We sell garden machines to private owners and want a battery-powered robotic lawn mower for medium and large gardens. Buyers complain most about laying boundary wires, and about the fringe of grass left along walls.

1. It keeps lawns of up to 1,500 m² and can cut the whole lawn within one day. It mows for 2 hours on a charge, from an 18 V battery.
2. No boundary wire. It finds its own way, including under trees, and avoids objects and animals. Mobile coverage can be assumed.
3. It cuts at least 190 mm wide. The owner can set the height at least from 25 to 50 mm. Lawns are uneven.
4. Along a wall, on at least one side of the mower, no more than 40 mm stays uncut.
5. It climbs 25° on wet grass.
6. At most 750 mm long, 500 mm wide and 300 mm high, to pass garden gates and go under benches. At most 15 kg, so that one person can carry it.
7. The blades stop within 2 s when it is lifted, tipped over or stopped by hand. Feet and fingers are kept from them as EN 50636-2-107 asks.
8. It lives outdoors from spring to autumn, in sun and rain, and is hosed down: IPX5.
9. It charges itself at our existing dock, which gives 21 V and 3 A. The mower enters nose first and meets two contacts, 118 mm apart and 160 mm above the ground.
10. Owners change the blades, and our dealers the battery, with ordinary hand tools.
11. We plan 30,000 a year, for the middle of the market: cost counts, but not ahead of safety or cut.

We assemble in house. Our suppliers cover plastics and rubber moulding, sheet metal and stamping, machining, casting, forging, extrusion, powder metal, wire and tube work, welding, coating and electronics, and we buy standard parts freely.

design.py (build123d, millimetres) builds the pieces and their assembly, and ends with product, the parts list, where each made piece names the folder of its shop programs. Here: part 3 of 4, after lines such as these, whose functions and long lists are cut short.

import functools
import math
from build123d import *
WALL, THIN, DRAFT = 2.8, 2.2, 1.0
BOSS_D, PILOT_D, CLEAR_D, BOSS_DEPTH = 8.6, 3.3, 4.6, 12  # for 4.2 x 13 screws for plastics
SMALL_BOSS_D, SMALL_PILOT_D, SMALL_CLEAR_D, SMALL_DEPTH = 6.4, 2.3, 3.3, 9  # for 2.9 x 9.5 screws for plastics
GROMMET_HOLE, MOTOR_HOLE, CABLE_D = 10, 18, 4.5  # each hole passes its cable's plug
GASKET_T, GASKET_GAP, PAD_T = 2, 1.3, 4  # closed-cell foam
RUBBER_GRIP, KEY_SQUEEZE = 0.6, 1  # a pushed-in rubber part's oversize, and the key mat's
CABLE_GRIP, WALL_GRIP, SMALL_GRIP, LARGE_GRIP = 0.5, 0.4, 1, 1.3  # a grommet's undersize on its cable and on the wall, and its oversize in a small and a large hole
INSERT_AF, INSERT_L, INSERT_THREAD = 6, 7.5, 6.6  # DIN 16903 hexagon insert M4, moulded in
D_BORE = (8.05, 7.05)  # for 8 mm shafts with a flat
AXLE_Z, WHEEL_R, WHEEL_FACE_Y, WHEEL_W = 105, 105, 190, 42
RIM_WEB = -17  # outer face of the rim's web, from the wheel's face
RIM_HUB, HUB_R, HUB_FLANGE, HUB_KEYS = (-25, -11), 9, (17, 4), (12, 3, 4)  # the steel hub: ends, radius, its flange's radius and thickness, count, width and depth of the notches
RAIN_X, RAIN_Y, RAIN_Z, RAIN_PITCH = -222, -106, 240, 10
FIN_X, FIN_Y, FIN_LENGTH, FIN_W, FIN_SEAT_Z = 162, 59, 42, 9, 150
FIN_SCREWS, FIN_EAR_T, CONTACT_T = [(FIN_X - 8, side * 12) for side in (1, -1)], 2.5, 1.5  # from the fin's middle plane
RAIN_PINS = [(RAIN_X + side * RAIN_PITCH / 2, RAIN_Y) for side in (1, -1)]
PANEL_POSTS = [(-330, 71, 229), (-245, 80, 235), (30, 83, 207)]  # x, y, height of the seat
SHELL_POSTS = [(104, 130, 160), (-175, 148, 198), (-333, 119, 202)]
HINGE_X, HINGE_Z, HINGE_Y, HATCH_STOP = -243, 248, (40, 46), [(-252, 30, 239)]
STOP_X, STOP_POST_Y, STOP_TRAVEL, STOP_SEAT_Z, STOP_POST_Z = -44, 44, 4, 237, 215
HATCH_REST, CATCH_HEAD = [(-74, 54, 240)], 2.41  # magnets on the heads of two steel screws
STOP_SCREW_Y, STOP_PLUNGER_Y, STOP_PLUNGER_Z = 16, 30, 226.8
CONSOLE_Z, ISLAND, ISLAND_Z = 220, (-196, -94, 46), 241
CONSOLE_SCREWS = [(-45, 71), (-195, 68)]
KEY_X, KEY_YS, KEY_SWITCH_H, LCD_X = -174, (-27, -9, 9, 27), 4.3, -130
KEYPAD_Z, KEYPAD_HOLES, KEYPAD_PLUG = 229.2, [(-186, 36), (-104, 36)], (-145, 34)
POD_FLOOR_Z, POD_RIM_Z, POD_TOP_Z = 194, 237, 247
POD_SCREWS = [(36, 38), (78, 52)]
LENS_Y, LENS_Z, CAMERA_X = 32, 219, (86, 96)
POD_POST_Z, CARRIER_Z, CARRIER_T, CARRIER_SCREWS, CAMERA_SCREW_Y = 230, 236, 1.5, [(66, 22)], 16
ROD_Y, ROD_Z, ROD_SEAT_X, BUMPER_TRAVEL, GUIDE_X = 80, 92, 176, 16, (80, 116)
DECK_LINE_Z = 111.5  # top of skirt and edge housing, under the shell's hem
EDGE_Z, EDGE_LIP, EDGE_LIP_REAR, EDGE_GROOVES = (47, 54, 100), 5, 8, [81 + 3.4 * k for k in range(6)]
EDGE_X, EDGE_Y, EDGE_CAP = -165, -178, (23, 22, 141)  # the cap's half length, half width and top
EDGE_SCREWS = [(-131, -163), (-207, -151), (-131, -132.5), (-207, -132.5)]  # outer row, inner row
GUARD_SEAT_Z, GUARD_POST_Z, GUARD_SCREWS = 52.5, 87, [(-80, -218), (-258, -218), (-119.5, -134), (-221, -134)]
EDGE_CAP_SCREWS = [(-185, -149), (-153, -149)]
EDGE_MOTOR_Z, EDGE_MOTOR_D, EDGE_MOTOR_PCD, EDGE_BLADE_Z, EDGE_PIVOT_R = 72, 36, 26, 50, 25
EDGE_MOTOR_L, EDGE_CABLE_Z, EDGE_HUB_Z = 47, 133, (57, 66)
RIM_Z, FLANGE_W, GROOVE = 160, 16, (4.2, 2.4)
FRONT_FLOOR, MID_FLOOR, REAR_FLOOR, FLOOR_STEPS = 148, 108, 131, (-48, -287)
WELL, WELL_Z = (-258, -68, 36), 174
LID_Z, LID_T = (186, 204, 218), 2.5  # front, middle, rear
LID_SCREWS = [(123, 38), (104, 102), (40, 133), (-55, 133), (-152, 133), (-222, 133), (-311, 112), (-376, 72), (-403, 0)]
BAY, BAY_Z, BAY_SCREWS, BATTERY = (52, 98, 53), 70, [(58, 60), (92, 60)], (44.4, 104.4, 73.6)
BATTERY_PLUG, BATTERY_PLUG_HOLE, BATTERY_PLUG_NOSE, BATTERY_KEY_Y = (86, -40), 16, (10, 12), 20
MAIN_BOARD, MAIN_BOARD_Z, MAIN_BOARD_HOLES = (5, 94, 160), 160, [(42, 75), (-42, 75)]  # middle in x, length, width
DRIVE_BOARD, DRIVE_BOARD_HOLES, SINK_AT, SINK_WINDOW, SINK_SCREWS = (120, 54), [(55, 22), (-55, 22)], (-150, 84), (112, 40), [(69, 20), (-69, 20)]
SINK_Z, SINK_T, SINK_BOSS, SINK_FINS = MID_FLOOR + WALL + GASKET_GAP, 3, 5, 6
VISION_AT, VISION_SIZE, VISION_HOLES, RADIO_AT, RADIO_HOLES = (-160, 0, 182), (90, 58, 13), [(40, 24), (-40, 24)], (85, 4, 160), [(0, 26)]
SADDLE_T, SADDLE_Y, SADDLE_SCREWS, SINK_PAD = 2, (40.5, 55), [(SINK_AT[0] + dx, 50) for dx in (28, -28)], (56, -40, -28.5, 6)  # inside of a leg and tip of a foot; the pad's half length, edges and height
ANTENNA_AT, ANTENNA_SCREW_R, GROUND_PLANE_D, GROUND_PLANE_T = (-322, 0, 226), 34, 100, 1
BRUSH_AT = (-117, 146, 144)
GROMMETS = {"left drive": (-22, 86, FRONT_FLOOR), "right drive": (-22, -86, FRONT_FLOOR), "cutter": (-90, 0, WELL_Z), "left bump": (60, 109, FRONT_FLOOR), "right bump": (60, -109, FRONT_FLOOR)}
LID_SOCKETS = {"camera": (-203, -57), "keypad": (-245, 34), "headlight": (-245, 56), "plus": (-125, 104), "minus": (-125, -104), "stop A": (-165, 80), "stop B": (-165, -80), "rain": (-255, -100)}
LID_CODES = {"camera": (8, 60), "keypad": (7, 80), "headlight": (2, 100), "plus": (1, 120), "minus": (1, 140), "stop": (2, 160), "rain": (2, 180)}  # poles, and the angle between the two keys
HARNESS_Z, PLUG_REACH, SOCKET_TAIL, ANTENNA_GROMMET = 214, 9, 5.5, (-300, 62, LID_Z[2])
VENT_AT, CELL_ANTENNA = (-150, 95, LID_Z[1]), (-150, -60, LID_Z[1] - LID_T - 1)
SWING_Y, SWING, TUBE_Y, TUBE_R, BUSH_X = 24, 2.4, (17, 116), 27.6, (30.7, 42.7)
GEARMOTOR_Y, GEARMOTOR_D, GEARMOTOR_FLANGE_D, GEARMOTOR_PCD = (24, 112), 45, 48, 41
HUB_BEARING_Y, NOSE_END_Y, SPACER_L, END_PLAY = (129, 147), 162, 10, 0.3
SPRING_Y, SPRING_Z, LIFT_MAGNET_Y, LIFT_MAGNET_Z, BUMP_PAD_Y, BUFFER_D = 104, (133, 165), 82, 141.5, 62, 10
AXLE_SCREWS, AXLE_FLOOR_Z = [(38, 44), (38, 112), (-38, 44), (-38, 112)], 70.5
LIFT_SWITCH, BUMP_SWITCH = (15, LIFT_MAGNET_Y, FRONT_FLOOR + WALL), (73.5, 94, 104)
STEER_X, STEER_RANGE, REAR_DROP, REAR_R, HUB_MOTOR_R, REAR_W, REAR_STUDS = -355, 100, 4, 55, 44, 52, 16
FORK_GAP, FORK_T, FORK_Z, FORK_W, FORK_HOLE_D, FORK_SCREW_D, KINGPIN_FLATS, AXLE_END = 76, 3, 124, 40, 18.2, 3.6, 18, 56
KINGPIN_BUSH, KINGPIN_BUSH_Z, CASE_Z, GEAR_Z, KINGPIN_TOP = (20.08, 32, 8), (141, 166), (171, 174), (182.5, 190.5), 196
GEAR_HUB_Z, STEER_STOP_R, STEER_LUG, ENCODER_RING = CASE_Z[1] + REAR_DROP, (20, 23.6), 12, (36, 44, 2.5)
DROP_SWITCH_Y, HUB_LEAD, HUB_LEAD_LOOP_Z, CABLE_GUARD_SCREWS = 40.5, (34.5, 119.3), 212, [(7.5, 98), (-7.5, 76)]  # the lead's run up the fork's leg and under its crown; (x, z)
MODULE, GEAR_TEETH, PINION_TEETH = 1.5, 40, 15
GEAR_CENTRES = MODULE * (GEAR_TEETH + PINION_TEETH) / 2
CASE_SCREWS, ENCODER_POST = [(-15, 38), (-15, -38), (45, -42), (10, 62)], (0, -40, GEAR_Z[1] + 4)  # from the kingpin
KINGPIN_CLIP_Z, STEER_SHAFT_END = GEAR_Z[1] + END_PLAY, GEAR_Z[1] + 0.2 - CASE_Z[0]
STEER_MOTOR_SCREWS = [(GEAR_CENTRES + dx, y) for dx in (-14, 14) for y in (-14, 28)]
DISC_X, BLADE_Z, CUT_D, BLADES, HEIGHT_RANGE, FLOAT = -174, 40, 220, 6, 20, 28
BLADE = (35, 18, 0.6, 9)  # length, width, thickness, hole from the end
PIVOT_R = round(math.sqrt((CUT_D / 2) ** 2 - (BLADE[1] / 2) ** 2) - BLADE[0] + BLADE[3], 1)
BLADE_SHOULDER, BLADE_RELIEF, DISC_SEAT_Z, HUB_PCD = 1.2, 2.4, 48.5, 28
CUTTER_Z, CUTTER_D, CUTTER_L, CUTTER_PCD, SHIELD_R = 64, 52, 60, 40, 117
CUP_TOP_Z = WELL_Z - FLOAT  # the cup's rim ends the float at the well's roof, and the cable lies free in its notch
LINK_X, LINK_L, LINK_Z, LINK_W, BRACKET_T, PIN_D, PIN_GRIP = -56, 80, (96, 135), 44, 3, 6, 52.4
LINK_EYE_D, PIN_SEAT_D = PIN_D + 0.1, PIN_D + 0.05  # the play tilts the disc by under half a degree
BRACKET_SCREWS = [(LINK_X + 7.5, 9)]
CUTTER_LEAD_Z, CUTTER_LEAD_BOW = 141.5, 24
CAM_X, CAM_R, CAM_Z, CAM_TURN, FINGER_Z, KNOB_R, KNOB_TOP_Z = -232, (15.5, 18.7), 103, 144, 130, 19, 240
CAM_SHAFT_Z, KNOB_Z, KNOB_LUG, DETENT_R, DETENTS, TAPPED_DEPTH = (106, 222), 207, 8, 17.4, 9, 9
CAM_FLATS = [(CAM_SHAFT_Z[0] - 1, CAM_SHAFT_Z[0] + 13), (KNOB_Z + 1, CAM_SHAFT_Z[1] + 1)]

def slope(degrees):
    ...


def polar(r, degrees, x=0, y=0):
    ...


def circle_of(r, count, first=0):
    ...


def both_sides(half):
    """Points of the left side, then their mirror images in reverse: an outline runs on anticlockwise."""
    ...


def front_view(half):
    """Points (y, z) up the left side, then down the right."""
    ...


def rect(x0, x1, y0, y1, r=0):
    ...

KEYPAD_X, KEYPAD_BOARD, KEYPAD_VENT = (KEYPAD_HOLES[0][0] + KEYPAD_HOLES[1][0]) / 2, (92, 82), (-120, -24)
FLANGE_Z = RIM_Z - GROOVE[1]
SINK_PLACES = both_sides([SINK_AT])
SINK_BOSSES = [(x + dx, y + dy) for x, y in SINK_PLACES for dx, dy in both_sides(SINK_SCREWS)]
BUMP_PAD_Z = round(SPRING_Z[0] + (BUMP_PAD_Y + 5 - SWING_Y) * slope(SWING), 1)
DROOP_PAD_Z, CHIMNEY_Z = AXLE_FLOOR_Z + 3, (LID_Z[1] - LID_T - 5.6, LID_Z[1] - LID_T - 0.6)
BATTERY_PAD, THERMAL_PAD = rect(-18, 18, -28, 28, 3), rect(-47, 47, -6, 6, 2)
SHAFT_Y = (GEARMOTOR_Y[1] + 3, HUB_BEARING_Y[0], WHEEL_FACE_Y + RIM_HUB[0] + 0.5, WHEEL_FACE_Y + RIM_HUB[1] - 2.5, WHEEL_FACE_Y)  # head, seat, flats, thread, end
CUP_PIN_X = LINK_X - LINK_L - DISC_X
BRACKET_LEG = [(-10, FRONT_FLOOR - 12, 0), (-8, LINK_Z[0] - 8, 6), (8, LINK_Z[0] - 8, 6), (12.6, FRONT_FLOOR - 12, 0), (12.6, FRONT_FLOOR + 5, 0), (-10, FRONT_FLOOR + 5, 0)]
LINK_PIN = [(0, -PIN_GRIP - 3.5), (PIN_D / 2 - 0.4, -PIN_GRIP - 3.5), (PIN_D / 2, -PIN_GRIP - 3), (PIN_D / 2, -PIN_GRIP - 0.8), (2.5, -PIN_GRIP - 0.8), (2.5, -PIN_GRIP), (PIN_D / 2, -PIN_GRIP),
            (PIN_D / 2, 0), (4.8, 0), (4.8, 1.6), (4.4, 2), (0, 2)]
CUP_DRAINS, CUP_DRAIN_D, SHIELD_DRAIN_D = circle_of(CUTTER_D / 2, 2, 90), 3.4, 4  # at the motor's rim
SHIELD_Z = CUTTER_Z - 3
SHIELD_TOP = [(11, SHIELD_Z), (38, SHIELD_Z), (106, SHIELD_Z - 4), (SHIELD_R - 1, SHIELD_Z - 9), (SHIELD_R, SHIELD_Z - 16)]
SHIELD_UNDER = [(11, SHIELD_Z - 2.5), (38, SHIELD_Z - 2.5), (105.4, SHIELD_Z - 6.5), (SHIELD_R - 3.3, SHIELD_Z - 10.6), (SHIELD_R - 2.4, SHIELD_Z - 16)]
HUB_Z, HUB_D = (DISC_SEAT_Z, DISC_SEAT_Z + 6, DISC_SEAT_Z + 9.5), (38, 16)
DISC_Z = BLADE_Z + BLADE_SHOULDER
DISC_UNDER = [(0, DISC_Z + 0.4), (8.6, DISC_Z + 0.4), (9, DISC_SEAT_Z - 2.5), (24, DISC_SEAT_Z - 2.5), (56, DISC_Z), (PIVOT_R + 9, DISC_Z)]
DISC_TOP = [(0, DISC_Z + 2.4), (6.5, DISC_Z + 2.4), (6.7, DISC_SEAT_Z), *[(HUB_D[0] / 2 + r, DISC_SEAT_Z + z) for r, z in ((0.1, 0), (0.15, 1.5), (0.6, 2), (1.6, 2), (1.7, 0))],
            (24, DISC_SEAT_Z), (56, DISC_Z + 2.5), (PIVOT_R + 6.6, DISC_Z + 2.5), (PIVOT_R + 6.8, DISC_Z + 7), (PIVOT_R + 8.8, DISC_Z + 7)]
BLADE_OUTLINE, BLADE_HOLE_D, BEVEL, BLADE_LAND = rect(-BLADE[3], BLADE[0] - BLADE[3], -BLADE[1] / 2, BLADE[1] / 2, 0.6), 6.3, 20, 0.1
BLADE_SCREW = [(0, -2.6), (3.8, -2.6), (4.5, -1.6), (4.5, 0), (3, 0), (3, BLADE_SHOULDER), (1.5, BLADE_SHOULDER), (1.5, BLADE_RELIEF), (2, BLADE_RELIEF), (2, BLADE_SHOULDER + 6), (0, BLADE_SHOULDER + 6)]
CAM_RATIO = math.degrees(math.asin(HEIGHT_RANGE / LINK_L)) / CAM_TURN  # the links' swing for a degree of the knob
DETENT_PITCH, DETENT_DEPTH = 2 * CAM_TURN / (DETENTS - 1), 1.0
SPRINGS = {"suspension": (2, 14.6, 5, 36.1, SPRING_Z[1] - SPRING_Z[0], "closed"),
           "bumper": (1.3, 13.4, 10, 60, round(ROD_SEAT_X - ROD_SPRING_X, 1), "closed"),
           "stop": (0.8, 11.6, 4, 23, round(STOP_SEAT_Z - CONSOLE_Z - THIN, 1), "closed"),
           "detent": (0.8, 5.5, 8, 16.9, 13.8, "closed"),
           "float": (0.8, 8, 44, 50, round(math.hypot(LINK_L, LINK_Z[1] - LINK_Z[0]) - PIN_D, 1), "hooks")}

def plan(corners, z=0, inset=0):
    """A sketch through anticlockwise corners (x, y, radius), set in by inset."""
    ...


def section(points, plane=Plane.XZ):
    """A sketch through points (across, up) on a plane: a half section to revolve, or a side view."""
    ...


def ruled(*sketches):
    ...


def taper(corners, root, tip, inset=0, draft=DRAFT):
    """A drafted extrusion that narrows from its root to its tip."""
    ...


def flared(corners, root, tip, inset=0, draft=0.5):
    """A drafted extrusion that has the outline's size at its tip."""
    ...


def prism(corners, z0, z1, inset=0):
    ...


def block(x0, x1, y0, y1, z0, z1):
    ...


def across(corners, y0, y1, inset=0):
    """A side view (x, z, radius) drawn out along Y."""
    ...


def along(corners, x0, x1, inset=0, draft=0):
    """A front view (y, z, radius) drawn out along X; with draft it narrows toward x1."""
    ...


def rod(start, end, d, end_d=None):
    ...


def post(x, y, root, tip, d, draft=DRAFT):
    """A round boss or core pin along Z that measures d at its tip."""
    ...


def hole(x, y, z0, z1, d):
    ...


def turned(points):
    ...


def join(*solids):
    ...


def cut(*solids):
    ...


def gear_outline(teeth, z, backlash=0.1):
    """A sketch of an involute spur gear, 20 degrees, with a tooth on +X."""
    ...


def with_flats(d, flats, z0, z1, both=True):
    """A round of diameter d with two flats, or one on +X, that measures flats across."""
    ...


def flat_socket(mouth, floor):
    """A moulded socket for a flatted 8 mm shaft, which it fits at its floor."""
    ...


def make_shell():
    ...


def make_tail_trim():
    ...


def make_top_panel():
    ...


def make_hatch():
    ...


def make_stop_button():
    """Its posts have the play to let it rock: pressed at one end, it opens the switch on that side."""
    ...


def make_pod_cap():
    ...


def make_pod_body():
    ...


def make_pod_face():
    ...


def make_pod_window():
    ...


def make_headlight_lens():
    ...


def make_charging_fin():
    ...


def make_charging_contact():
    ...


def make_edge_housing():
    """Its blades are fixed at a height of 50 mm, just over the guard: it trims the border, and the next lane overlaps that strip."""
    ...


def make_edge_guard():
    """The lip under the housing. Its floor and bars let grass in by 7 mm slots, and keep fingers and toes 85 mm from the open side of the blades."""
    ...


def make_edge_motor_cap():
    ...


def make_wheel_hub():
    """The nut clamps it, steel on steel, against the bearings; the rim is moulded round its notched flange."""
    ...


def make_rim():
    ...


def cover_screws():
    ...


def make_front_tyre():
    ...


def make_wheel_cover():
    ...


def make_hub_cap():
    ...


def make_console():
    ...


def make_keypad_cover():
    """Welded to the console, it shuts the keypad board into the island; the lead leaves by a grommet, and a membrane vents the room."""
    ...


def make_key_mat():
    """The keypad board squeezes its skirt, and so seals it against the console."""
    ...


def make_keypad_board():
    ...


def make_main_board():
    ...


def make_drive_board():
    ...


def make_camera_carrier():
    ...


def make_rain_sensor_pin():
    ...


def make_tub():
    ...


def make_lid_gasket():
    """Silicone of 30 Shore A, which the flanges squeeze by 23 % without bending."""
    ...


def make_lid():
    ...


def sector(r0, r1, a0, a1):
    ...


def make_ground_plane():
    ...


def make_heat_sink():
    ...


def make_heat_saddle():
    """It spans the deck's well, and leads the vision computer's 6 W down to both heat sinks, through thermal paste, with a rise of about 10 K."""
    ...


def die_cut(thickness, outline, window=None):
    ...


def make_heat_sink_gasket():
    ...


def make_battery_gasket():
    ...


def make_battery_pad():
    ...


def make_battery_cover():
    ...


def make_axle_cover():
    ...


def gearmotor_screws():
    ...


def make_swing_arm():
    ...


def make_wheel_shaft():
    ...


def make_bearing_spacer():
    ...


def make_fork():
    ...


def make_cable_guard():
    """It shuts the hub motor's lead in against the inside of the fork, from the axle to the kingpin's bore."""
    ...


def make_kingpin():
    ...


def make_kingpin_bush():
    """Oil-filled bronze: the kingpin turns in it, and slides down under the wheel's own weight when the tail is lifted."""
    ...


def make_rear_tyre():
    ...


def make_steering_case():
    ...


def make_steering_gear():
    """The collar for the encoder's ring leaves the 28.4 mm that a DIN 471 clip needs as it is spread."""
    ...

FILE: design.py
def make_steering_pinion():
    with BuildPart() as pinion:
        extrude(gear_outline(PINION_TEETH, GEAR_Z[0] - 0.5), GEAR_Z[1] - GEAR_Z[0] + 1)
        cut(with_flats(*D_BORE, GEAR_Z[0] - 1, GEAR_Z[1] + 1, both=False))
    return pinion.part


# ---------------------------------------------------------------- cutting deck: about the disc's axis, heights from the lawn


def make_link_bracket():
    a, t, top = LINK_W / 2 + 0.5, BRACKET_T, FRONT_FLOOR
    with BuildPart() as bracket:
        add(along([(a, 80), (a + t, 80), (a + t, top, 2 * t), (-a - t, top, 2 * t), (-a - t, 80), (-a, 80), (-a, top - t, t), (a, top - t, t)], -15, 15))
        add(across(BRACKET_LEG, -40, 40), mode=Mode.INTERSECT)
        cut(*[rod((0, -30, z), (0, 30, z), PIN_SEAT_D) for z in LINK_Z], *[hole(x - LINK_X, y, top - 4, top + 1, CLEAR_D) for x, y in both_sides(BRACKET_SCREWS)])
    return bracket.part


def make_float_link():
    half = LINK_W / 2
    bar = [(7, 13), (7, half), (-LINK_L - 7, half), (-LINK_L - 7, 13), (-LINK_L + 7, 13), (-LINK_L + 7, half - 3.2), (-7, half - 3.2), (-7, 13)]
    side = across(rect(-LINK_L, 0, -4.2, 4.2), 0, 30).fuse(*[rod((x, 0, 0), (x, 30, 0), 11.4) for x in (0, -LINK_L)])
    arm = ruled(plan(bar, -7, 0.12), plan(bar), plan(bar, 7, 0.12)) & side
    with BuildPart() as link:
        join(arm, arm.mirror(Plane.XZ), block(-LINK_L + 4, -4, -half + 1, half - 1, -1.3, 1.3))
        cut(*[prism(rect(x - 28, x + 28, -13, 13, 8), -2, 2) for x in (0, -LINK_L)], *[rod((x, -30, 0), (x, 30, 0), LINK_EYE_D) for x in (0, -LINK_L)])
    return link.part


def make_link_pin():
    """Along Z from under its head; the groove takes a DIN 6799 clip."""
    with BuildPart() as pin:
        revolve(section(LINK_PIN), Axis.Z)
    return pin.part


def cup_body(wall=0):
    return post(0, 0, CUP_TOP_Z + wall, CUTTER_Z - 3 + wall * 3 / WALL, CUTTER_D + 7.2 - 2 * wall, 1.2)


def cup_notch():
    return along([(-2.6, CUTTER_LEAD_Z - 2.6, 2), (2.6, CUTTER_LEAD_Z - 2.6, 2), (3, CUP_TOP_Z + 1), (-3, CUP_TOP_Z + 1)], 20, 40)


def cup_drains():
    """The drains rise into the wall's foot, so that the motor's face leaves them open."""
    return [post(x, y, CUTTER_Z - 4, CUTTER_Z + 2, CUP_DRAIN_D, 3) for x, y in CUP_DRAINS]


def make_motor_cup():
    a, reach = LINK_W / 2 + 1, CAM_X - DISC_X + 10
    cheek = [(15, 75), (CUP_PIN_X + 7, LINK_Z[0] - 8, 6), (CUP_PIN_X + 7.8, CUP_TOP_Z), (15, CUP_TOP_Z)]
    finger = [(-2, FINGER_Z, 1.95), (2, FINGER_Z, 1.95), (2.2, CUP_TOP_Z), (-2.2, CUP_TOP_Z)]
    with BuildPart() as cup:
        add(cup_body())
        join(*[flared(rect(14, 60, *sorted((side * a, side * (a + 2.3)))), CUP_TOP_Z, 75, -0.05) & across(cheek, -40, 40) for side in (1, -1)], along(finger, reach, -28) & taper(rect(reach, 0, -9, 9), CUP_TOP_Z, 120))
        cut(cup_body(WALL), hole(0, 0, CUTTER_Z - 4, CUTTER_Z + 1, 22.1), *[hole(x, y, CUTTER_Z - 4, CUTTER_Z + 1, 4.4) for x, y in circle_of(CUTTER_PCD / 2, 4, 45)],
            *[rod((CUP_PIN_X, -30, z), (CUP_PIN_X, 30, z), PIN_SEAT_D) for z in LINK_Z], *cup_drains(), cup_notch())
    return cup.part


def make_deck_shield():
    with BuildPart() as shield:
        revolve(section(SHIELD_UNDER + SHIELD_TOP[::-1]), Axis.Z)
        join(*[Rot(0, 0, 22.5 + 45 * k) * across([(32, SHIELD_Z - 1), (100, SHIELD_Z - 4.8), (100, SHIELD_Z - 3), (32, SHIELD_Z + 2.8)], -0.8, 0.8) for k in range(8)])
        cut(*[hole(x, y, SHIELD_Z - 4, SHIELD_Z + 1, 4.4) for x, y in circle_of(CUTTER_PCD / 2, 4, 45)], *[hole(x, y, SHIELD_Z - 4, SHIELD_Z + 1, SHIELD_DRAIN_D) for x, y in CUP_DRAINS])
    return shield.part


def make_disc_hub():
    with BuildPart() as hub:
        join(*[hole(0, 0, HUB_Z[0], top, d) for top, d in zip(HUB_Z[1:], HUB_D)])
        cut(with_flats(*D_BORE, HUB_Z[0], HUB_Z[2], both=False), *[hole(x, y, HUB_Z[0], HUB_Z[1], 4) for x, y in circle_of(HUB_PCD / 2, 3, 60)])
    return hub.part


def insert_blank():
    """A hexagon with a waist, along Z from the face that the blade screw's shoulder seats on."""
    hexagon = prism(circle_of(INSERT_AF / math.sqrt(3), 6), 0, INSERT_L)
    return hexagon - (hole(0, 0, 3, 4.5, 2 * INSERT_AF) - hole(0, 0, 3, 4.5, INSERT_AF - 1))


def inserts(r, count, z):
    return [Rot(0, 0, 360 / count * k) * Pos(r, 0, z) * insert_blank() for k in range(count)]


def insert_bosses(r, count, z):
    join(*[post(x, y, z + 1, z + INSERT_L + 1.8, 10.6) for x, y in circle_of(r, count)])
    cut(*inserts(r, count, z))

def make_cutter_disc():
    with BuildPart() as disc:
        revolve(section(DISC_UNDER + DISC_TOP[::-1]), Axis.Z)
        join(*[Rot(0, 0, 360 / BLADES * k) * across([(26, DISC_SEAT_Z - 1.5), (56, DISC_Z + 1), (PIVOT_R - 3, DISC_Z + 1), (PIVOT_R - 3, DISC_Z + 5.4), (26, DISC_SEAT_Z)], -0.8, 0.8) for k in range(BLADES)])
        insert_bosses(PIVOT_R, BLADES, DISC_Z)
        cut(*[hole(x, y, DISC_Z, DISC_SEAT_Z + 1, 4.4) for x, y in circle_of(HUB_PCD / 2, 3, 60)])
    return disc.part


def make_edge_disc():
    z, (seat, top) = EDGE_BLADE_Z + BLADE_SHOULDER, EDGE_HUB_Z
    with BuildPart() as disc:
        revolve(section([(0, seat), (6.6, seat), (6.9, z), (EDGE_PIVOT_R + 8, z), (EDGE_PIVOT_R + 7.9, z + 2.5), (9.4, z + 2.5), (9.2, seat + 2.5), (7, seat + 2.5), (6.9, top), (0, top)]), Axis.Z)
        insert_bosses(EDGE_PIVOT_R, 3, z)
        cut(flat_socket(top, seat))
    return disc.part


def make_blade():
    length, width, t, _ = BLADE
    with BuildPart() as blade:
        extrude(plan(BLADE_OUTLINE), t)
        cut(hole(0, 0, 0, t, BLADE_HOLE_D))
        add(along(front_view([(width / 2, -1), (width / 2, BLADE_LAND), (width / 2 - 1 / slope(BEVEL), BLADE_LAND + 1)]), -length, length), mode=Mode.INTERSECT)
    return blade.part


def make_blade_screw():
    """Along Z from the face that carries the blade: shoulder and M4 thread above, head below."""
    with BuildPart() as screw:
        revolve(section(BLADE_SCREW), Axis.Z)
        with BuildSketch(Plane.XY.offset(BLADE_SCREW[0][1])):
            RegularPolygon(1.5, 6, major_radius=False)
        extrude(amount=2, mode=Mode.SUBTRACT)
    return screw.part


def make_height_cam():
    """A cup whose rim is a ramp of less than one turn: the deck's finger rests on it."""
    (inner, outer), rise, floor = CAM_R, HEIGHT_RANGE / CAM_TURN, CAM_Z + 3
    contact = FINGER_Z - 2 * (math.hypot(1, math.degrees(rise) / inner) - 1)
    helix = lambda r: Edge.make_spline([(*polar(r, a), contact - LINK_L * math.sin(math.radians(CAM_RATIO * a))) for a in range(-165, 166, 15)])
    with BuildPart() as cam:
        revolve(section([(0, CAM_Z), (outer + 0.4, CAM_Z), (outer - 0.3, 160), (inner + 0.3, 160), (inner - 0.3, floor), (7.2, floor), (7, floor + 12), (0, floor + 12)]), Axis.Z)
        cut(Solid.extrude(Face.make_surface_from_curves(helix(inner - 2), helix(outer + 2)), (0, 0, 60)), flared(sector(10, 30, 160, 200), 165, floor))
        cut(flat_socket(floor + 12, CAM_SHAFT_Z[0]), hole(0, 0, CAM_Z, floor + 1, 4.4))
    return cam.part


def make_cam_shaft():
    (low, top), clip = CAM_SHAFT_Z, WELL_Z - 0.3
    with BuildPart() as shaft:
        revolve(section([(0, low), (3.6, low), (4, low + 0.4), (4, clip - 1), (2.5, clip - 1), (2.5, clip), (4, clip), (4, top - 0.4), (3.6, top), (0, top)]), Axis.Z)
        cut(*[block(3, 5, -5, 5, *span) for span in CAM_FLATS], hole(0, 0, low, low + TAPPED_DEPTH, 4), hole(0, 0, top - TAPPED_DEPTH, top, 4), hole(0, 0, low, low + TAPPED_DEPTH + 1.1, 3.3), hole(0, 0, top - TAPPED_DEPTH - 1.1, top, 3.3))
    return shaft.part


def knob_body(wall=0):
    return turned([(0, KNOB_Z - wall), (KNOB_R - wall, KNOB_Z - wall), (KNOB_R - 0.7 - wall, KNOB_TOP_Z - 1.5 - wall), (KNOB_R - 2.2 - wall, KNOB_TOP_Z - wall), (0, KNOB_TOP_Z - wall)])


def detent_notches():
    angles, z = [90 + DETENT_PITCH * k - CAM_TURN for k in range(DETENTS)], KNOB_Z - 3 + DETENT_DEPTH
    return [rod((*polar(15, a), z), (*polar(20, a), z), 6) for a in angles]


def make_height_knob():
    seat = CAM_SHAFT_Z[1] + 2.5
    with BuildPart() as knob:
        add(knob_body() - knob_body(WALL))
        join(post(0, 0, KNOB_TOP_Z - 1, KNOB_Z, 13), flared(sector(6, KNOB_R - 2.4, -KNOB_LUG, KNOB_LUG), KNOB_TOP_Z - 2, KNOB_Z, 0, 0.55))
        cut(post(0, 0, KNOB_TOP_Z + 1, seat, 8.6), hole(0, 0, KNOB_Z, seat, 4.4), flat_socket(KNOB_Z, CAM_SHAFT_Z[1]), post(0, 0, KNOB_Z, KNOB_Z + 1.2, 8.4, 10))
        cut(*detent_notches())
        cut(*[post(x, y, KNOB_TOP_Z + 1, KNOB_TOP_Z - 16, 5, 2) for x, y in circle_of(KNOB_R + 1.2, 12)])  # flutes to grip
        cut(block(7, 16, -0.5, 0.5, KNOB_TOP_Z - 0.5, KNOB_TOP_Z))  # the pointer
    return knob.part


# ---------------------------------------------------------------- springs and bought parts


def ring(bore, d, z0, z1):
    with BuildPart() as part:
        revolve(section([(bore / 2, z0), (d / 2, z0), (d / 2, z1), (bore / 2, z1)]), Axis.Z)
    return part.part


def coil(name):
    wire, d, _, _, length, _ = SPRINGS[name]
    return ring(d - 2 * wire, d, 0, length)


def make_suspension_spring():
    return coil("suspension")


def make_bumper_spring():
    return coil("bumper")


def make_stop_spring():
    return coil("stop")


def make_detent_spring():
    return coil("detent")


def make_float_spring():
    return coil("float")


def stack(*steps, bore=0):
    """A round bought part from its steps (diameter, from, to) along Z."""
    with BuildPart() as part:
        revolve(section([(bore / 2, steps[0][1]), *[(d / 2, z) for d, z0, z1 in steps for z in (z0, z1)], (bore / 2, steps[-1][2])]), Axis.Z)
    return part.part


@functools.cache
def pan_screw(d, length, tapping=True):
    head, high, point = (round(1.9 * d, 1), 0.83 * d, 0.8 * d) if tapping else ({3: 5.6, 4: 8}[d], {3: 2.4, 4: 3.1}[d], 0.12 * d)
    with BuildPart() as screw:
        revolve(section([(0, -length), (0.1 * d if tapping else 0.39 * d, -length), (d / 2, point - length), (d / 2, 0), (head / 2, 0), (head / 2, high * 0.55), (head * 0.32, high), (0, high)]), Axis.Z)
        with BuildSketch(Plane.XY.offset(high)):
            Rectangle(d, d / 4)
            Rectangle(d / 4, d)
        extrude(amount=-high / 2, mode=Mode.SUBTRACT)
    return screw.part


def cap_screw(d, length, head, key):
    with BuildPart() as screw:
        add(stack((d, -length, 0), (head, 0, d)))
        with BuildSketch(Plane.XY.offset(d)):
            RegularPolygon(key / 2, 6, major_radius=False)
        extrude(amount=-d / 2, mode=Mode.SUBTRACT)
    return screw.part


def nut(d, flats, high, collar=0):
    with BuildPart() as part:
        with BuildSketch():
            RegularPolygon(flats / 2, 6, major_radius=False)
        extrude(amount=high)
        if collar:
            join(post(0, 0, high, collar, flats - 2.6, 20))
        cut(hole(0, 0, 0, 20, d))
    return part.part


def clip(groove, d, t, mouth):
    with BuildPart() as part:
        add(ring(groove, d, 0, t))
        cut(block(0, d, -mouth / 2, mouth / 2, 0, t))
    return part.part


def circlip():
    """DIN 471 for a 20 mm shaft, with its lugs."""
    with BuildPart() as part:
        add(clip(19, 24.2, 1.2, 2))
        join(*[prism(rect(9.5, 13, *sorted((side, side * 5)), 1), 0, 1.2) for side in (1, -1)])
        cut(*[hole(11.2, side * 3, 0, 1.2, 2) for side in (1, -1)])
    return part.part


def blade_insert():
    with BuildPart() as part:
        add(insert_blank())
        cut(hole(0, 0, 0, INSERT_THREAD, 4))
    return part.part


def bearing(bore, d, width, parting):
    return ring(bore, parting, 0, width), ring(parting + 0.2, d, 0, width)


def o_ring(bore, cord):
    return Solid.make_torus((bore + cord) / 2, cord / 2)


def grommet(cable, wall, d=GROMMET_HOLE):
    """A push-in grommet as it is sold, tight on its cable, in its hole and on the wall: its head lies under z = 0, its barb beyond the wall."""
    bore, r, near, far = (cable - CABLE_GRIP) / 2, (d + (LARGE_GRIP if d > GROMMET_HOLE else SMALL_GRIP)) / 2, WALL_GRIP / 2, wall - WALL_GRIP / 2
    with BuildPart() as part:
        revolve(section([(bore, -1.5), (d / 2 + 2, -1.5), (d / 2 + 2, near), (r, near), (r, far), (d / 2 + 0.9, far), (d / 2 - 0.2, wall + 1.5), (bore, wall + 1.5)]), Axis.Z)
    return part.part


def battery_connector():
    """It floats in the bay's roof on its rubber collar, and its nose enters the pack as that slides home. z = 0 is the roof."""
    d, length = BATTERY_PLUG_NOSE
    with BuildPart() as part:
        add(grommet(CABLE_D, WALL, BATTERY_PLUG_HOLE))
        join(hole(0, 0, -1.5, WALL + 1.5, CABLE_D), turned([(0, -length), (d / 2 - 1.5, -length), (d / 2, 2.5 - length), (d / 2, -1.5), (0, -1.5)]))
    return part.part


def battery_pack(socket_depth):
    """A groove for the bay's rib lets it in one way only."""
    length, width, high = BATTERY
    with BuildPart() as pack:
        extrude(plan(rect(-length / 2, length / 2, -width / 2, width / 2, 5)), high)
        cut(block(length / 2 - 2.8, length, BATTERY_KEY_Y - 2, BATTERY_KEY_Y + 2, 0, high), hole(BATTERY_PLUG[0] - (BAY[0] + BAY[1]) / 2, BATTERY_PLUG[1], high - socket_depth, high, BATTERY_PLUG_NOSE[0] + 0.1))
    return pack.part


def lid_connector(name):
    """A sealed socket that is pushed into the lid like a grommet, and its elbow plug, whose lead leaves along +X and whose two keys fit no other kind of socket. z = 0 is the lid's top."""
    r, high = (GROMMET_HOLE + SMALL_GRIP) / 2, HARNESS_Z - LID_Z[1]
    keys = lambda play: [Rot(0, 0, turn) * block(2, 3.9 + play, -0.5 - play, 0.5 + play, -2 - play, 3) for turn in (0, LID_CODES[name][1])]
    with BuildPart() as socket:
        revolve(section([(0, -2.5), (3, -2.5), (3, 3), (r + 1.8, 3), (r + 1.8, 0), (r, 0), (r, -LID_T), (r + 0.4, -LID_T), (r - 0.7, -LID_T - 1.5), (r - 1.2, -SOCKET_TAIL), (0, -SOCKET_TAIL)]), Axis.Z)
        cut(*keys(0.05))
    with BuildPart() as plug:
        join(stack((6.3, -2, 3), (10, 3, high + 4)), rod((0, 0, high), (PLUG_REACH, 0, high), 6), *keys(0))
    return socket.part, plug.part


def plunger_switch(reach):
    """A sealed plunger switch under z = 0, with its screw on the Z axis, and its plunger."""
    x = STOP_PLUNGER_Y - STOP_SCREW_Y
    with BuildPart() as case:
        join(prism(rect(-5, 18, -4.5, 4.5, 1.5), -4, 0), prism(rect(5, 18, -4.5, 4.5, 1.5), -8, 0), hole(x, 0, 0, 2, 5))
        cut(hole(0, 0, -4, 0, 3.2), hole(x, 0, -7.3, 2, 3.1))
    with BuildPart() as plunger:
        add(hole(x, 0, -2, reach, 3))
    return case.part, plunger.part


def tapped(places, z0, z1, d=4):
    return [{"male": False, "d": d, "pitch": {3: 0.5, 4: 0.7}[d], "from": [x, y, z0], "to": [x, y, z1]} for x, y in places]


def motor(steps, screws, d, shaft_d, depth=8):
    """A motor's fixed part: its face lies at z = 0 and its shaft points to +Z."""
    with BuildPart() as case:
        add(stack(*steps))
        cut(hole(0, 0, -20, 5, shaft_d + 0.2), *[hole(x, y, -depth, 0, d) for x, y in screws])
    return case.part


def flatted_shaft(flat_from, end):
    """A motor's 8 mm shaft with a shoulder, a flat and an M4 hole in its end."""
    with BuildPart() as shaft:
        join(hole(0, 0, -19.9, flat_from, 8), hole(0, 0, flat_from - 2, flat_from, 12), with_flats(8, 7, flat_from, end, both=False))
        cut(hole(0, 0, end - 11, end, 4))
    return shaft.part


def gearmotor_output():
    with BuildPart() as shaft:
        add(hole(0, 0, -19.9, 2.5, 12))
        with BuildSketch(Plane.XY.offset(2.5)):
            RegularPolygon(4, 6, major_radius=False)
        extrude(amount=11)
    return shaft.part


def steering_motor():
    screws = [(x - GEAR_CENTRES, y) for x, y in STEER_MOTOR_SCREWS]
    with BuildPart() as case:
        join(prism(rect(-19.5, 19.5, -20, 36, 4), -32, 0), rod((3, 36, -16), (3, 84, -16), 29), hole(0, 0, 0, 2, 14))
        cut(hole(0, 0, -20, 5, 8.2), *[hole(x, y, -8, 0, 4) for x, y in screws])
    return case.part


def hub_motor():
    """Stator with the M10 axle, flatted to 8, and the shell that turns round it. The lead leaves the axle's collar, inside the fork."""
    half, seat = REAR_W / 2, FORK_GAP / 2
    with BuildPart() as stator:
        add(stack((10, -AXLE_END, -seat), (15, -seat, -20), (70, -20, 20), (15, 20, seat), (10, seat, AXLE_END)))
        cut(*[block(*sorted((side * 4, side * 6)), -6, 6, *sorted((end * seat, end * AXLE_END))) for side in (1, -1) for end in (1, -1)])
    with BuildPart() as shell:
        add(ring(15.2, 2 * HUB_MOTOR_R, -half, half))
        cut(hole(0, 0, -20.5, 20.5, 71))
    return stator.part, shell.part


def boxed(length, width, high, holes=(), foot=1.6):
    """A bought module: its board with screw holes, and the screening can or heat spreader on it."""
    with BuildPart() as module:
        extrude(plan(rect(-length / 2, length / 2, -width / 2, width / 2, 3)), foot)
        extrude(plan(rect(-length / 2 + 2, length / 2 - 2, -width / 2 + 2, width / 2 - 2, 2), foot), high - foot)
        cut(*[hole(x, y, 0, foot, 3.2) for x, y in holes], *[block(x - 7, x + 7, y - 7, y + 7, foot, high) for x, y in holes])
    return module.part


def vision_computer():
    """Its heat spreader, with four tapped holes, is its foot."""
    length, width, high = VISION_SIZE
    with BuildPart() as module:
        extrude(plan(rect(-length / 2, length / 2, -width / 2, width / 2, 3)), 6)
        extrude(plan(rect(-length / 2, length / 2, -width / 2, width / 2, 3), 6, 2), high - 6)
        cut(*[hole(x, y, 0, 5, 3) for x, y in both_sides(VISION_HOLES)])
    return module.part


def hall_switch(reach=18):
    with BuildPart() as switch:
        extrude(plan(rect(-5, reach, -4.5, 4.5, 1.5)), 4)
        cut(hole(0, 0, 0, 4, 3.2))
    return switch.part


def gnss_antenna():
    with BuildPart() as antenna:
        add(stack((76, 0, 1.5), (58, 1.5, 8), (46, 8, 14)))
        cut(*[hole(x, y, 0, 2, SMALL_CLEAR_D) for x, y in circle_of(ANTENNA_SCREW_R, 3)])
    return antenna.part


def camera_module():
    """Stereo pair with a time-of-flight camera between; it looks along +Z."""
    deep = CAMERA_X[1] - CAMERA_X[0]
    with BuildPart() as module:
        extrude(plan(rect(-42, 42, -10, 10, 2)), deep)
        extrude(plan(rect(-11, 11, -5, 5, 2), deep), 5)
        cut(*[hole(side * CAMERA_SCREW_Y, 0, 0, 8, 3) for side in (1, -1)], *[hole(side * LENS_Y, 0, deep - 5, deep, 12) for side in (1, -1)])
    return module.part


def display():
    with BuildPart() as lcd:
        extrude(plan(rect(-19, 19, -29, 29, 1), -3.5), 3.5)
        extrude(plan(rect(-15, 15, -24, 24, 2), 0, 0.2), THIN)
    return lcd.part


def wheel_brush():
    """Its screw lies on the Z axis; the tufts end just short of the studs, and wipe off what clings to them."""
    with BuildPart() as brush:
        extrude(plan(rect(-5, 5, -6, 30, 2), -3), 3)
        join(*[block(4, 16, y, y + 2, -2.1, -0.9) for y in range(6, 29, 4)])
        cut(hole(0, 0, -3, 0, CLEAR_D))
    return brush.part


def at(point, way=(0, 0, 1), x=None):
    """A place whose Z points along way."""
    return Location(Plane(point, x_dir=x, z_dir=way))


X, Y, Z = (1, 0, 0), (0, 1, 0), (0, 0, 1)
BACK, RIGHT, DOWN = (-1, 0, 0), (0, -1, 0), (0, 0, -1)

if __name__ == "__main__":
    HERE, SIDES = Location(), [Location(), Rot(0, 0, 180)]  # the right drive is the left one turned round
    STEER, DECK, CAM, EDGE = Pos(STEER_X, 0), Pos(DISC_X, 0), Pos(CAM_X, 0), Pos(EDGE_X, EDGE_Y)
    REAR_AXLE, PINION = at((STEER_X, 0, REAR_R), Y, X), Pos(STEER_X + GEAR_CENTRES, 0)
    on_axle = lambda y: [side * at((0, y, AXLE_Z), Y, BACK) for side in SIDES]
    WHEELS = on_axle(WHEEL_FACE_Y)
    CUTTER, EDGE_MOTOR = at((DISC_X, 0, CUTTER_Z), DOWN, X), at((EDGE_X, EDGE_Y, EDGE_MOTOR_Z), DOWN, X)
    BLADE_PLACES = [*[DECK * Rot(0, 0, 360 / BLADES * k) * Pos(PIVOT_R, 0, BLADE_Z) for k in range(BLADES)], *[EDGE * Rot(0, 0, 120 * k) * Pos(EDGE_PIVOT_R, 0, EDGE_BLADE_Z) for k in range(3)]]
    PINS = [(x, PIN_GRIP / 2, z) for x in (LINK_X, LINK_X - LINK_L) for z in LINK_Z]
    FLOAT_FROM, FLOAT_TO = Vector(LINK_X, 0, LINK_Z[1]), Vector(LINK_X - LINK_L, 0, LINK_Z[0])
    FLOAT_WAY = (FLOAT_TO - FLOAT_FROM).normalized()
    BOARDS = [Pos(x, y, SINK_Z) for x, y in SINK_PLACES]
    SINKS = [place * side for place, side in zip(BOARDS, SIDES)]
    DROP_SWITCH, DROP_PLUNGER_Y = STEER * Pos(0, DROP_SWITCH_Y, CASE_Z[0]) * Rot(0, 0, -90), DROP_SWITCH_Y - STOP_PLUNGER_Y + STOP_SCREW_Y
    DRIVE_Z, BATTERY_X, BATTERY_Z = SINK_T + SINK_BOSS, (BAY[0] + BAY[1]) / 2, (BAY_Z - GASKET_GAP + FRONT_FLOOR - BATTERY[2]) / 2
    RODS = [at((ROD_SEAT_X, side * ROD_Y, ROD_Z), X, Z) for side in (1, -1)]
    FINS, STOP_POSTS = [Pos(FIN_X, side * FIN_Y, FIN_SEAT_Z) for side in (1, -1)], [(STOP_X, side * STOP_POST_Y) for side in (1, -1)]
    BALL_AT = (CAM_X, DETENT_R, KNOB_Z - 3 + DETENT_DEPTH - 0.02)
    BRUSHES, STOP_SWITCHES = [Pos(*BRUSH_AT), at((BRUSH_AT[0], -BRUSH_AT[1], BRUSH_AT[2] - 3), DOWN, X)], [Pos(STOP_X, side * STOP_SCREW_Y, CONSOLE_Z) * Rot(0, 0, side * 90) for side in (1, -1)]
    SQUEEZED, KEYPAD_FLOOR = (GASKET_T + GASKET_GAP) / 2, CONSOLE_Z - LID_T

    screw, small_screw, sensor_screw, m3, m4 = pan_screw(4.2, 13), pan_screw(2.9, 9.5), pan_screw(2.9, 13), pan_screw(3, 6, False), pan_screw(4, 10, False)
    long_screw = pan_screw(3.5, 50)
    downward = lambda places, z=None, part=screw, on=HERE: [on * Pos(p[0], p[1], p[2] if z is None else z) * part for p in places]
    upward = lambda places, z=None, part=screw, on=HERE, under=0: [on * at((p[0], p[1], (p[2] if z is None else z) - under), DOWN) * part for p in places]
    copies = lambda places, part: [place * part for place in places]
    hub_inner, hub_outer = bearing(12, 28, 8, 17.1)
    on_lid = lambda code, half: copies([Pos(*p, LID_Z[1]) for name, p in LID_SOCKETS.items() if name.startswith(code)], lid_connector(code)[half])
    (hub_stator, hub_shell), (switch_case, switch_plunger), (drop_case, drop_plunger) = hub_motor(), plunger_switch(STOP_PLUNGER_Z - CONSOLE_Z), plunger_switch(GEAR_Z[0] - 0.5 - CASE_Z[0])
    e_clip, washer, magnet, switch = clip(5, 11, 0.7, 4.1), ring(4.3, 12, 0, 1), stack((6, 0, 3)), hall_switch()
    gearmotor_l = GEARMOTOR_Y[1] - GEARMOTOR_Y[0]

    assembly = Compound(children=[
        HERE * make_tub(),  # Tub-1
        *copies([Pos(*p) for name, p in GROMMETS.items() if "bump" not in name] + [at((EDGE_X, -121.36, EDGE_CABLE_Z), (0, 1, slope(1.5)))], grommet(CABLE_D, WALL, MOTOR_HOLE)),  # Tub grommet
        *copies([Pos(*p) for name, p in GROMMETS.items() if "bump" in name], grommet(3, WALL)),  # Sensor grommet
        Pos(*BATTERY_PLUG, FRONT_FLOOR) * battery_connector(),  # Battery connector-1
        # front drives
        *copies(SIDES, make_swing_arm()),  # Swing arm
        *copies([side * at((way * BUSH_X[0], SWING_Y, AXLE_Z), (way, 0, 0)) for side in SIDES for way in (1, -1)], stack((16, -1, 0), (12, 0, BUSH_X[1] - BUSH_X[0]), bore=10.05)),  # Swing bush
        *copies(on_axle(GEARMOTOR_Y[1]), motor([(GEARMOTOR_D - 3, -gearmotor_l, -44), (GEARMOTOR_D, -44, -9), (GEARMOTOR_FLANGE_D, -9, 0), (28, 0, 2)], gearmotor_screws(), 4, 12)),  # Wheel gearmotor
        *copies(on_axle(GEARMOTOR_Y[1]), gearmotor_output()),  # Wheel gearmotor output
        *copies([p * Pos(x, y) for p in on_axle(TUBE_Y[1]) for x, y in gearmotor_screws()], cap_screw(4, 10, 7, 3)),  # Gearmotor screw
        *copies(on_axle(SHAFT_Y[0]), make_wheel_shaft()),  # Wheel shaft
        *copies([p for y in HUB_BEARING_Y for p in on_axle(y)], hub_inner),  # Wheel bearing inner ring
        *copies([p for y in HUB_BEARING_Y for p in on_axle(y)], hub_outer),  # Wheel bearing outer ring
        *copies([p for y in HUB_BEARING_Y for p in on_axle(y + 8)], make_bearing_spacer()),  # Bearing spacer
        *copies(on_axle(NOSE_END_Y - 6), ring(15.8, 28.25, 0, 5)),  # Wheel shaft seal
        *copies([side * Pos(0, LIFT_MAGNET_Y, LIFT_MAGNET_Z) for side in SIDES], magnet),  # Lift magnet
        *copies([side * Pos(0, SPRING_Y, SPRING_Z[0]) for side in SIDES], make_suspension_spring()),  # Suspension spring
        *copies([side * Pos(0, y, z) for y, z in ((BUMP_PAD_Y, BUMP_PAD_Z + 3), (SPRING_Y, DROOP_PAD_Z)) for side in SIDES], stack((BUFFER_D + RUBBER_GRIP, -3, 0))),  # Suspension buffer
        HERE * make_axle_cover(),  # Axle cover-1
        *upward(both_sides(AXLE_SCREWS), AXLE_Z - WALL),  # Axle cover screw
        *copies(WHEELS, make_wheel_hub()),  # Wheel hub
        *copies(WHEELS, make_rim()),  # Rim
        *copies(WHEELS, make_front_tyre()),  # Front tyre
        *copies(WHEELS, make_wheel_cover()),  # Wheel cover
        *[s for wheel in WHEELS for s in upward(cover_screws(), RIM_WEB - WALL, small_screw, wheel)],  # Wheel cover screw
        *copies([wheel * Pos(0, 0, RIM_HUB[1]) for wheel in WHEELS], ring(8.4, 16, 0, 1.6)),  # Wheel washer
        *copies([wheel * Pos(0, 0, RIM_HUB[1] + 1.6) for wheel in WHEELS], nut(8, 13, 6.8, 9.2)),  # Wheel nut
        *copies(WHEELS, make_hub_cap()),  # Hub cap
        *copies(BRUSHES, wheel_brush()),  # Wheel brush
        *upward(both_sides([BRUSH_AT]), under=3),  # Brush screw
        # steering and rear wheel
        STEER * make_steering_case(),  # Steering case-1
        STEER * Pos(0, 0, REAR_FLOOR + 4.5) * o_ring(37, 2),  # Steering O-ring-1
        *downward(CASE_SCREWS, CASE_Z[1], on=STEER),  # Steering case screw
        *copies([STEER * Pos(0, 0, z) for z in KINGPIN_BUSH_Z], make_kingpin_bush()),  # Kingpin bush
        STEER * Pos(0, 0, REAR_FLOOR + 0.5) * ring(23.8, 32.3, 0, 4),  # Kingpin seal-1
        STEER * make_kingpin(),  # Kingpin-1
        STEER * make_fork(),  # Fork-1
        STEER * Pos(0, 0, KINGPIN_TOP) * stack((15.2, -8, 0), (17, 0, 1.5), bore=CABLE_D - CABLE_GRIP),  # Kingpin cable seal-1
        STEER * make_cable_guard(),  # Cable guard-1
        *copies([at((STEER_X + x, FORK_GAP / 2 + FORK_T, z), Y) for x, z in CABLE_GUARD_SCREWS], small_screw),  # Cable guard screw
        STEER * make_steering_gear(),  # Steering gear-1
        STEER * Pos(0, 0, KINGPIN_CLIP_Z + 0.03) * circlip(),  # Kingpin circlip-1
        STEER * Pos(0, 0, GEAR_Z[1]) * ring(*ENCODER_RING[:2], 0, ENCODER_RING[2]),  # Steering encoder ring-1
        STEER * Pos(*ENCODER_POST) * Rot(0, 0, 90) * hall_switch(23),  # Steering encoder head-1
        *downward([ENCODER_POST], ENCODER_POST[2] + 4, sensor_screw, STEER),  # Encoder screw
        DROP_SWITCH * drop_case,  # Rear lift switch-1
        DROP_SWITCH * drop_plunger,  # Rear lift switch plunger-1
        *upward([(0, 0)], -4, sensor_screw, DROP_SWITCH),  # Rear lift switch screw
        PINION * Pos(0, 0, CASE_Z[0]) * steering_motor(),  # Steering gearmotor-1
        PINION * Pos(0, 0, CASE_Z[0]) * flatted_shaft(GEAR_Z[0] - 0.5 - CASE_Z[0], STEER_SHAFT_END),  # Steering gearmotor output-1
        *downward(STEER_MOTOR_SCREWS, CASE_Z[1], m4, STEER),  # Steering motor screw
        PINION * make_steering_pinion(),  # Steering pinion-1
        REAR_AXLE * hub_stator,  # Hub motor stator-1
        REAR_AXLE * hub_shell,  # Hub motor shell-1
        REAR_AXLE * make_rear_tyre(),  # Rear tyre-1
        *copies([at((STEER_X, side * (FORK_GAP / 2 + FORK_T), REAR_R), (0, side, 0)) for side in (1, -1)], ring(10.5, 20, 0, 2)),  # Axle washer
        *copies([at((STEER_X, side * (FORK_GAP / 2 + FORK_T + 2), REAR_R), (0, side, 0)) for side in (1, -1)], nut(10, 16, 8.4, 11.4)),  # Axle nut
        # cutting deck
        Pos(LINK_X, 0) * make_link_bracket(),  # Link bracket-1
        *upward(both_sides(BRACKET_SCREWS), FRONT_FLOOR - BRACKET_T),  # Bracket screw
        *copies([Pos(LINK_X, 0, z) for z in LINK_Z], make_float_link()),  # Float link
        *copies([at(p, Y, X) for p in PINS], make_link_pin()),  # Link pin
        *copies([at((x, -y - 0.72, z), Y, BACK) for x, y, z in PINS], e_clip),  # Link pin clip
        at(FLOAT_FROM + FLOAT_WAY * (PIN_D / 2), FLOAT_WAY) * make_float_spring(),  # Float spring-1
        DECK * make_motor_cup(),  # Motor cup-1
        DECK * make_deck_shield(),  # Deck shield-1
        CUTTER * motor([(CUTTER_D, -CUTTER_L, 0), (22, 0, 3)], circle_of(CUTTER_PCD / 2, 4, 45), 4, 8),  # Cutter motor-1
        CUTTER * flatted_shaft(CUTTER_Z - HUB_Z[2], CUTTER_Z - HUB_Z[0] - 0.3),  # Cutter motor rotor-1
        *upward(circle_of(CUTTER_PCD / 2, 4, 45), SHIELD_UNDER[0][1], m4, DECK),  # Cutter motor screw
        DECK * make_disc_hub(),  # Disc hub-1
        DECK * make_cutter_disc(),  # Cutter disc-1
        *upward(circle_of(HUB_PCD / 2, 3, 60), DISC_SEAT_Z - 2.5, pan_screw(4, 8, False), DECK),  # Disc screw
        *copies([PINION * Pos(0, 0, GEAR_Z[1] + 0.5), DECK * Pos(0, 0, HUB_Z[0] - 1), EDGE * Pos(0, 0, EDGE_HUB_Z[0] - 1)], washer),  # Shaft washer
        *copies([PINION * Pos(0, 0, GEAR_Z[1] + 1.5), at((DISC_X, 0, HUB_Z[0] - 1), DOWN), at((EDGE_X, EDGE_Y, EDGE_HUB_Z[0] - 1), DOWN)], m4),  # Shaft screw
        *copies(BLADE_PLACES, make_blade()),  # Blade
        *copies(BLADE_PLACES, make_blade_screw()),  # Blade screw
        *copies([p * Pos(0, 0, BLADE_SHOULDER) for p in BLADE_PLACES], blade_insert()),  # Blade insert
        CAM * make_height_cam(),  # Height cam-1
        CAM * make_cam_shaft(),  # Cam shaft-1
        CAM * Pos(0, 0, WELL_Z - 1.1) * e_clip,  # Cam shaft clip-1
        CAM * make_height_knob(),  # Height knob-1
        *copies([at((CAM_X, 0, CAM_Z), DOWN), CAM * Pos(0, 0, CAM_SHAFT_Z[1] + 2.5)], m4),  # Cam shaft screw
        CAM * Pos(0, 0, CHIMNEY_Z[0] + 1.2) * o_ring(12, 2),  # Chimney O-ring-1
        Pos(*BALL_AT[:2], KNOB_Z - 18) * make_detent_spring(),  # Detent spring-1
        Pos(*BALL_AT) * Solid.make_sphere(3),  # Detent ball-1
        # edge cutter
        HERE * make_edge_housing(),  # Edge housing-1
        *upward(EDGE_SCREWS, DECK_LINE_Z - WALL),  # Edge housing screw
        EDGE_MOTOR * motor([(EDGE_MOTOR_D, -EDGE_MOTOR_L, 0), (16, 0, 2)], circle_of(EDGE_MOTOR_PCD / 2, 3, -90), 3, 8, 6),  # Edge motor-1
        EDGE_MOTOR * flatted_shaft(EDGE_MOTOR_Z - EDGE_HUB_Z[1], EDGE_MOTOR_Z - EDGE_HUB_Z[0] - 0.3),  # Edge motor rotor-1
        *upward(circle_of(EDGE_MOTOR_PCD / 2, 3, 90), EDGE_MOTOR_Z - THIN, m3, EDGE),  # Edge motor screw
        HERE * make_edge_motor_cap(),  # Edge motor cap-1
        *upward(EDGE_CAP_SCREWS, DECK_LINE_Z - WALL, small_screw),  # Edge cap screw
        EDGE * make_edge_disc(),  # Edge disc-1
        HERE * make_edge_guard(),  # Edge guard-1
        *upward(GUARD_SCREWS, EDGE_Z[0], long_screw),  # Edge guard screw
        # electronics and battery
        *copies([p * Pos(0, 0, -SQUEEZED) for p in SINKS], make_heat_sink_gasket()),  # Heat sink gasket
        *copies(SINKS, make_heat_sink()),  # Heat sink
        *downward(SINK_BOSSES, SINK_Z + SINK_T),  # Heat sink screw
        *copies([p * Pos(0, 0, DRIVE_Z - 2.2) for p in SINKS], die_cut(2.4, THERMAL_PAD)),  # Thermal pad
        *copies([p * Pos(0, 0, DRIVE_Z) for p in BOARDS], make_drive_board()),  # Drive board
        *[s for p in BOARDS for s in downward(both_sides(DRIVE_BOARD_HOLES), DRIVE_Z + 1.6, m3, p)],  # Drive board screw
        Pos(MAIN_BOARD[0], 0, MAIN_BOARD_Z) * make_main_board(),  # Main board-1
        *downward(both_sides(MAIN_BOARD_HOLES), 1.6, small_screw, Pos(MAIN_BOARD[0], 0, MAIN_BOARD_Z)),  # Main board screw
        HERE * make_heat_saddle(),  # Heat saddle-1
        *downward(both_sides(SADDLE_SCREWS), SINK_Z + SINK_PAD[3] + SADDLE_T, pan_screw(3, 8, False)),  # Saddle screw
        Pos(*VISION_AT) * vision_computer(),  # Vision computer-1
        *upward(both_sides(VISION_HOLES), -SADDLE_T, m3, Pos(*VISION_AT)),  # Vision computer screw
        Pos(*RADIO_AT) * boxed(32, 62, 7, both_sides(RADIO_HOLES)),  # Radio module-1
        *downward(both_sides(RADIO_HOLES), 1.6, small_screw, Pos(*RADIO_AT)),  # Module screw
        *copies([Pos(*p) * Rot(0, 0, 180) for p in both_sides([LIFT_SWITCH])], switch),  # Lift sensor
        *downward(both_sides([LIFT_SWITCH]), LIFT_SWITCH[2] + 4, sensor_screw),  # Lift sensor screw
        *copies([Pos(x, y, z - 4) * Rot(0, 0, -math.copysign(90, y)) for x, y, z in both_sides([BUMP_SWITCH])], switch),  # Bump sensor
        *upward(both_sides([BUMP_SWITCH]), part=sensor_screw, under=4),  # Bump sensor screw
        Pos(BATTERY_X, 0, BATTERY_Z) * battery_pack(BATTERY_Z + BATTERY[2] - FRONT_FLOOR + BATTERY_PLUG_NOSE[1] + 1),  # Battery-1
        *copies([Pos(BATTERY_X, 0, z) for z in (BATTERY_Z + BATTERY[2] - 0.5, BATTERY_Z - 3.5)], make_battery_pad()),  # Battery pad

        Pos(0, 0, BAY_Z - SQUEEZED) * make_battery_gasket(),  # Battery gasket-1
        HERE * make_battery_cover(),  # Battery cover-1
        *upward(both_sides(BAY_SCREWS), BAY_Z - GASKET_GAP - WALL),  # Battery cover screw
        HERE * make_lid_gasket(),  # Lid gasket-1
        HERE * make_lid(),  # Lid-1
        *downward(both_sides(LID_SCREWS), RIM_Z + 3),  # Lid screw
        *on_lid("camera", 0),  # Camera socket
        *on_lid("camera", 1),  # Camera plug
        *on_lid("keypad", 0),  # Keypad socket
        *on_lid("keypad", 1),  # Keypad plug
        *on_lid("headlight", 0),  # Headlight socket
        *on_lid("headlight", 1),  # Headlight plug
        *on_lid("plus", 0),  # Plus socket
        *on_lid("plus", 1),  # Plus plug
        *on_lid("minus", 0),  # Minus socket
        *on_lid("minus", 1),  # Minus plug
        *on_lid("stop", 0),  # Stop socket
        *on_lid("stop", 1),  # Stop plug
        *on_lid("rain", 0),  # Rain socket
        *on_lid("rain", 1),  # Rain plug
        *copies([at(ANTENNA_GROMMET, DOWN), Pos(*KEYPAD_PLUG, KEYPAD_FLOOR)], grommet(3, LID_T)),  # Wire grommet
        *copies([Pos(*VENT_AT), at((*KEYPAD_VENT, KEYPAD_FLOOR), DOWN)], stack((19, 0, 0.6))),  # Vent
        Pos(*CELL_ANTENNA) * die_cut(1, rect(-40, 40, -9, 9, 2)),  # Cellular antenna-1
        Pos(*ANTENNA_AT) * make_ground_plane(),  # Ground plane-1
        Pos(*ANTENNA_AT) * Pos(0, 0, GROUND_PLANE_T) * gnss_antenna(),  # Satellite antenna-1
        *downward(circle_of(ANTENNA_SCREW_R, 3), 2.5, small_screw, Pos(*ANTENNA_AT)),  # Antenna screw
        # shell and what it carries
        HERE * make_shell(),  # Shell-1
        *upward([(x, y, z - WALL if z > RIM_Z else FLANGE_Z - WALL) for x, y, z in both_sides(SHELL_POSTS)]),  # Shell screw
        HERE * make_tail_trim(),  # Tail trim-1
        *copies([Pos(x, y, RAIN_Z) for x, y in RAIN_PINS], make_rain_sensor_pin()),  # Rain sensor pin
        *copies(FINS, make_charging_fin()),  # Charging fin
        *copies([p * at((0, CONTACT_T / 2, 0), RIGHT, X) for p in FINS], make_charging_contact()),  # Charging contact
        *upward([(x, y + side * FIN_Y) for side in (1, -1) for x, y in FIN_SCREWS], FIN_SEAT_Z - FIN_EAR_T, small_screw),  # Fin screw
        HERE * make_top_panel(),  # Top panel-1
        *upward(both_sides(PANEL_POSTS), under=WALL),  # Panel screw
        HERE * make_console(),  # Console-1
        *upward(both_sides(CONSOLE_SCREWS), CONSOLE_Z),  # Console screw
        HERE * make_hatch(),  # Hatch-1
        *copies([at((HINGE_X, side * (HINGE_Y[0] - 2), HINGE_Z), (0, side, 0)) for side in (1, -1)], stack((3, 0, 24))),  # Hinge pin
        *copies([Pos(*p) for p in both_sides(HATCH_REST)], magnet),  # Hatch magnet
        *downward(both_sides(HATCH_REST), HATCH_REST[0][2] - CATCH_HEAD, small_screw),  # Hatch catch screw
        HERE * make_stop_button(),  # Stop button-1
        *copies([Pos(x, y, CONSOLE_Z + THIN) for x, y in STOP_POSTS], make_stop_spring()),  # Stop spring
        *copies([Pos(x, y, STOP_POST_Z - 1) for x, y in STOP_POSTS], washer),  # Stop washer
        *upward(STOP_POSTS, STOP_POST_Z - 1),  # Stop button screw
        *copies(STOP_SWITCHES, switch_case),  # Stop switch
        *copies(STOP_SWITCHES, switch_plunger),  # Stop switch plunger
        *upward(both_sides([(STOP_X, STOP_SCREW_Y)]), CONSOLE_Z - 4, sensor_screw),  # Stop switch screw
        Pos(LCD_X, 0, ISLAND_Z - THIN) * display(),  # Display-1
        HERE * make_key_mat(),  # Key mat-1
        Pos(KEYPAD_X, 0, KEYPAD_Z) * make_keypad_board(),  # Keypad board-1
        *upward(both_sides(KEYPAD_HOLES), KEYPAD_Z, small_screw),  # Keypad screw
        HERE * make_keypad_cover(),  # Keypad cover-1
        HERE * make_pod_cap(),  # Pod cap-1
        HERE * make_pod_body(),  # Pod body-1
        HERE * make_pod_face(),  # Pod face-1
        HERE * make_pod_window(),  # Pod window-1
        HERE * make_headlight_lens(),  # Headlight lens-1
        *upward(both_sides(POD_SCREWS), POD_FLOOR_Z - WALL, long_screw),  # Pod screw
        HERE * make_camera_carrier(),  # Camera carrier-1
        *upward(both_sides(CARRIER_SCREWS), CARRIER_Z - CARRIER_T, small_screw),  # Carrier screw
        at((CAMERA_X[0], 0, LENS_Z), X, Y) * camera_module(),  # Camera module-1
        *copies([at((CAMERA_X[1], side * LENS_Y, LENS_Z), X) for side in (1, -1)], stack((12, -4, 0), (14, 0, 6), (9, 6, 7.5))),  # Camera lens
        *copies([at((CAMERA_X[0] - CARRIER_T, side * CAMERA_SCREW_Y, LENS_Z), BACK) for side in (1, -1)], m3),  # Camera screw
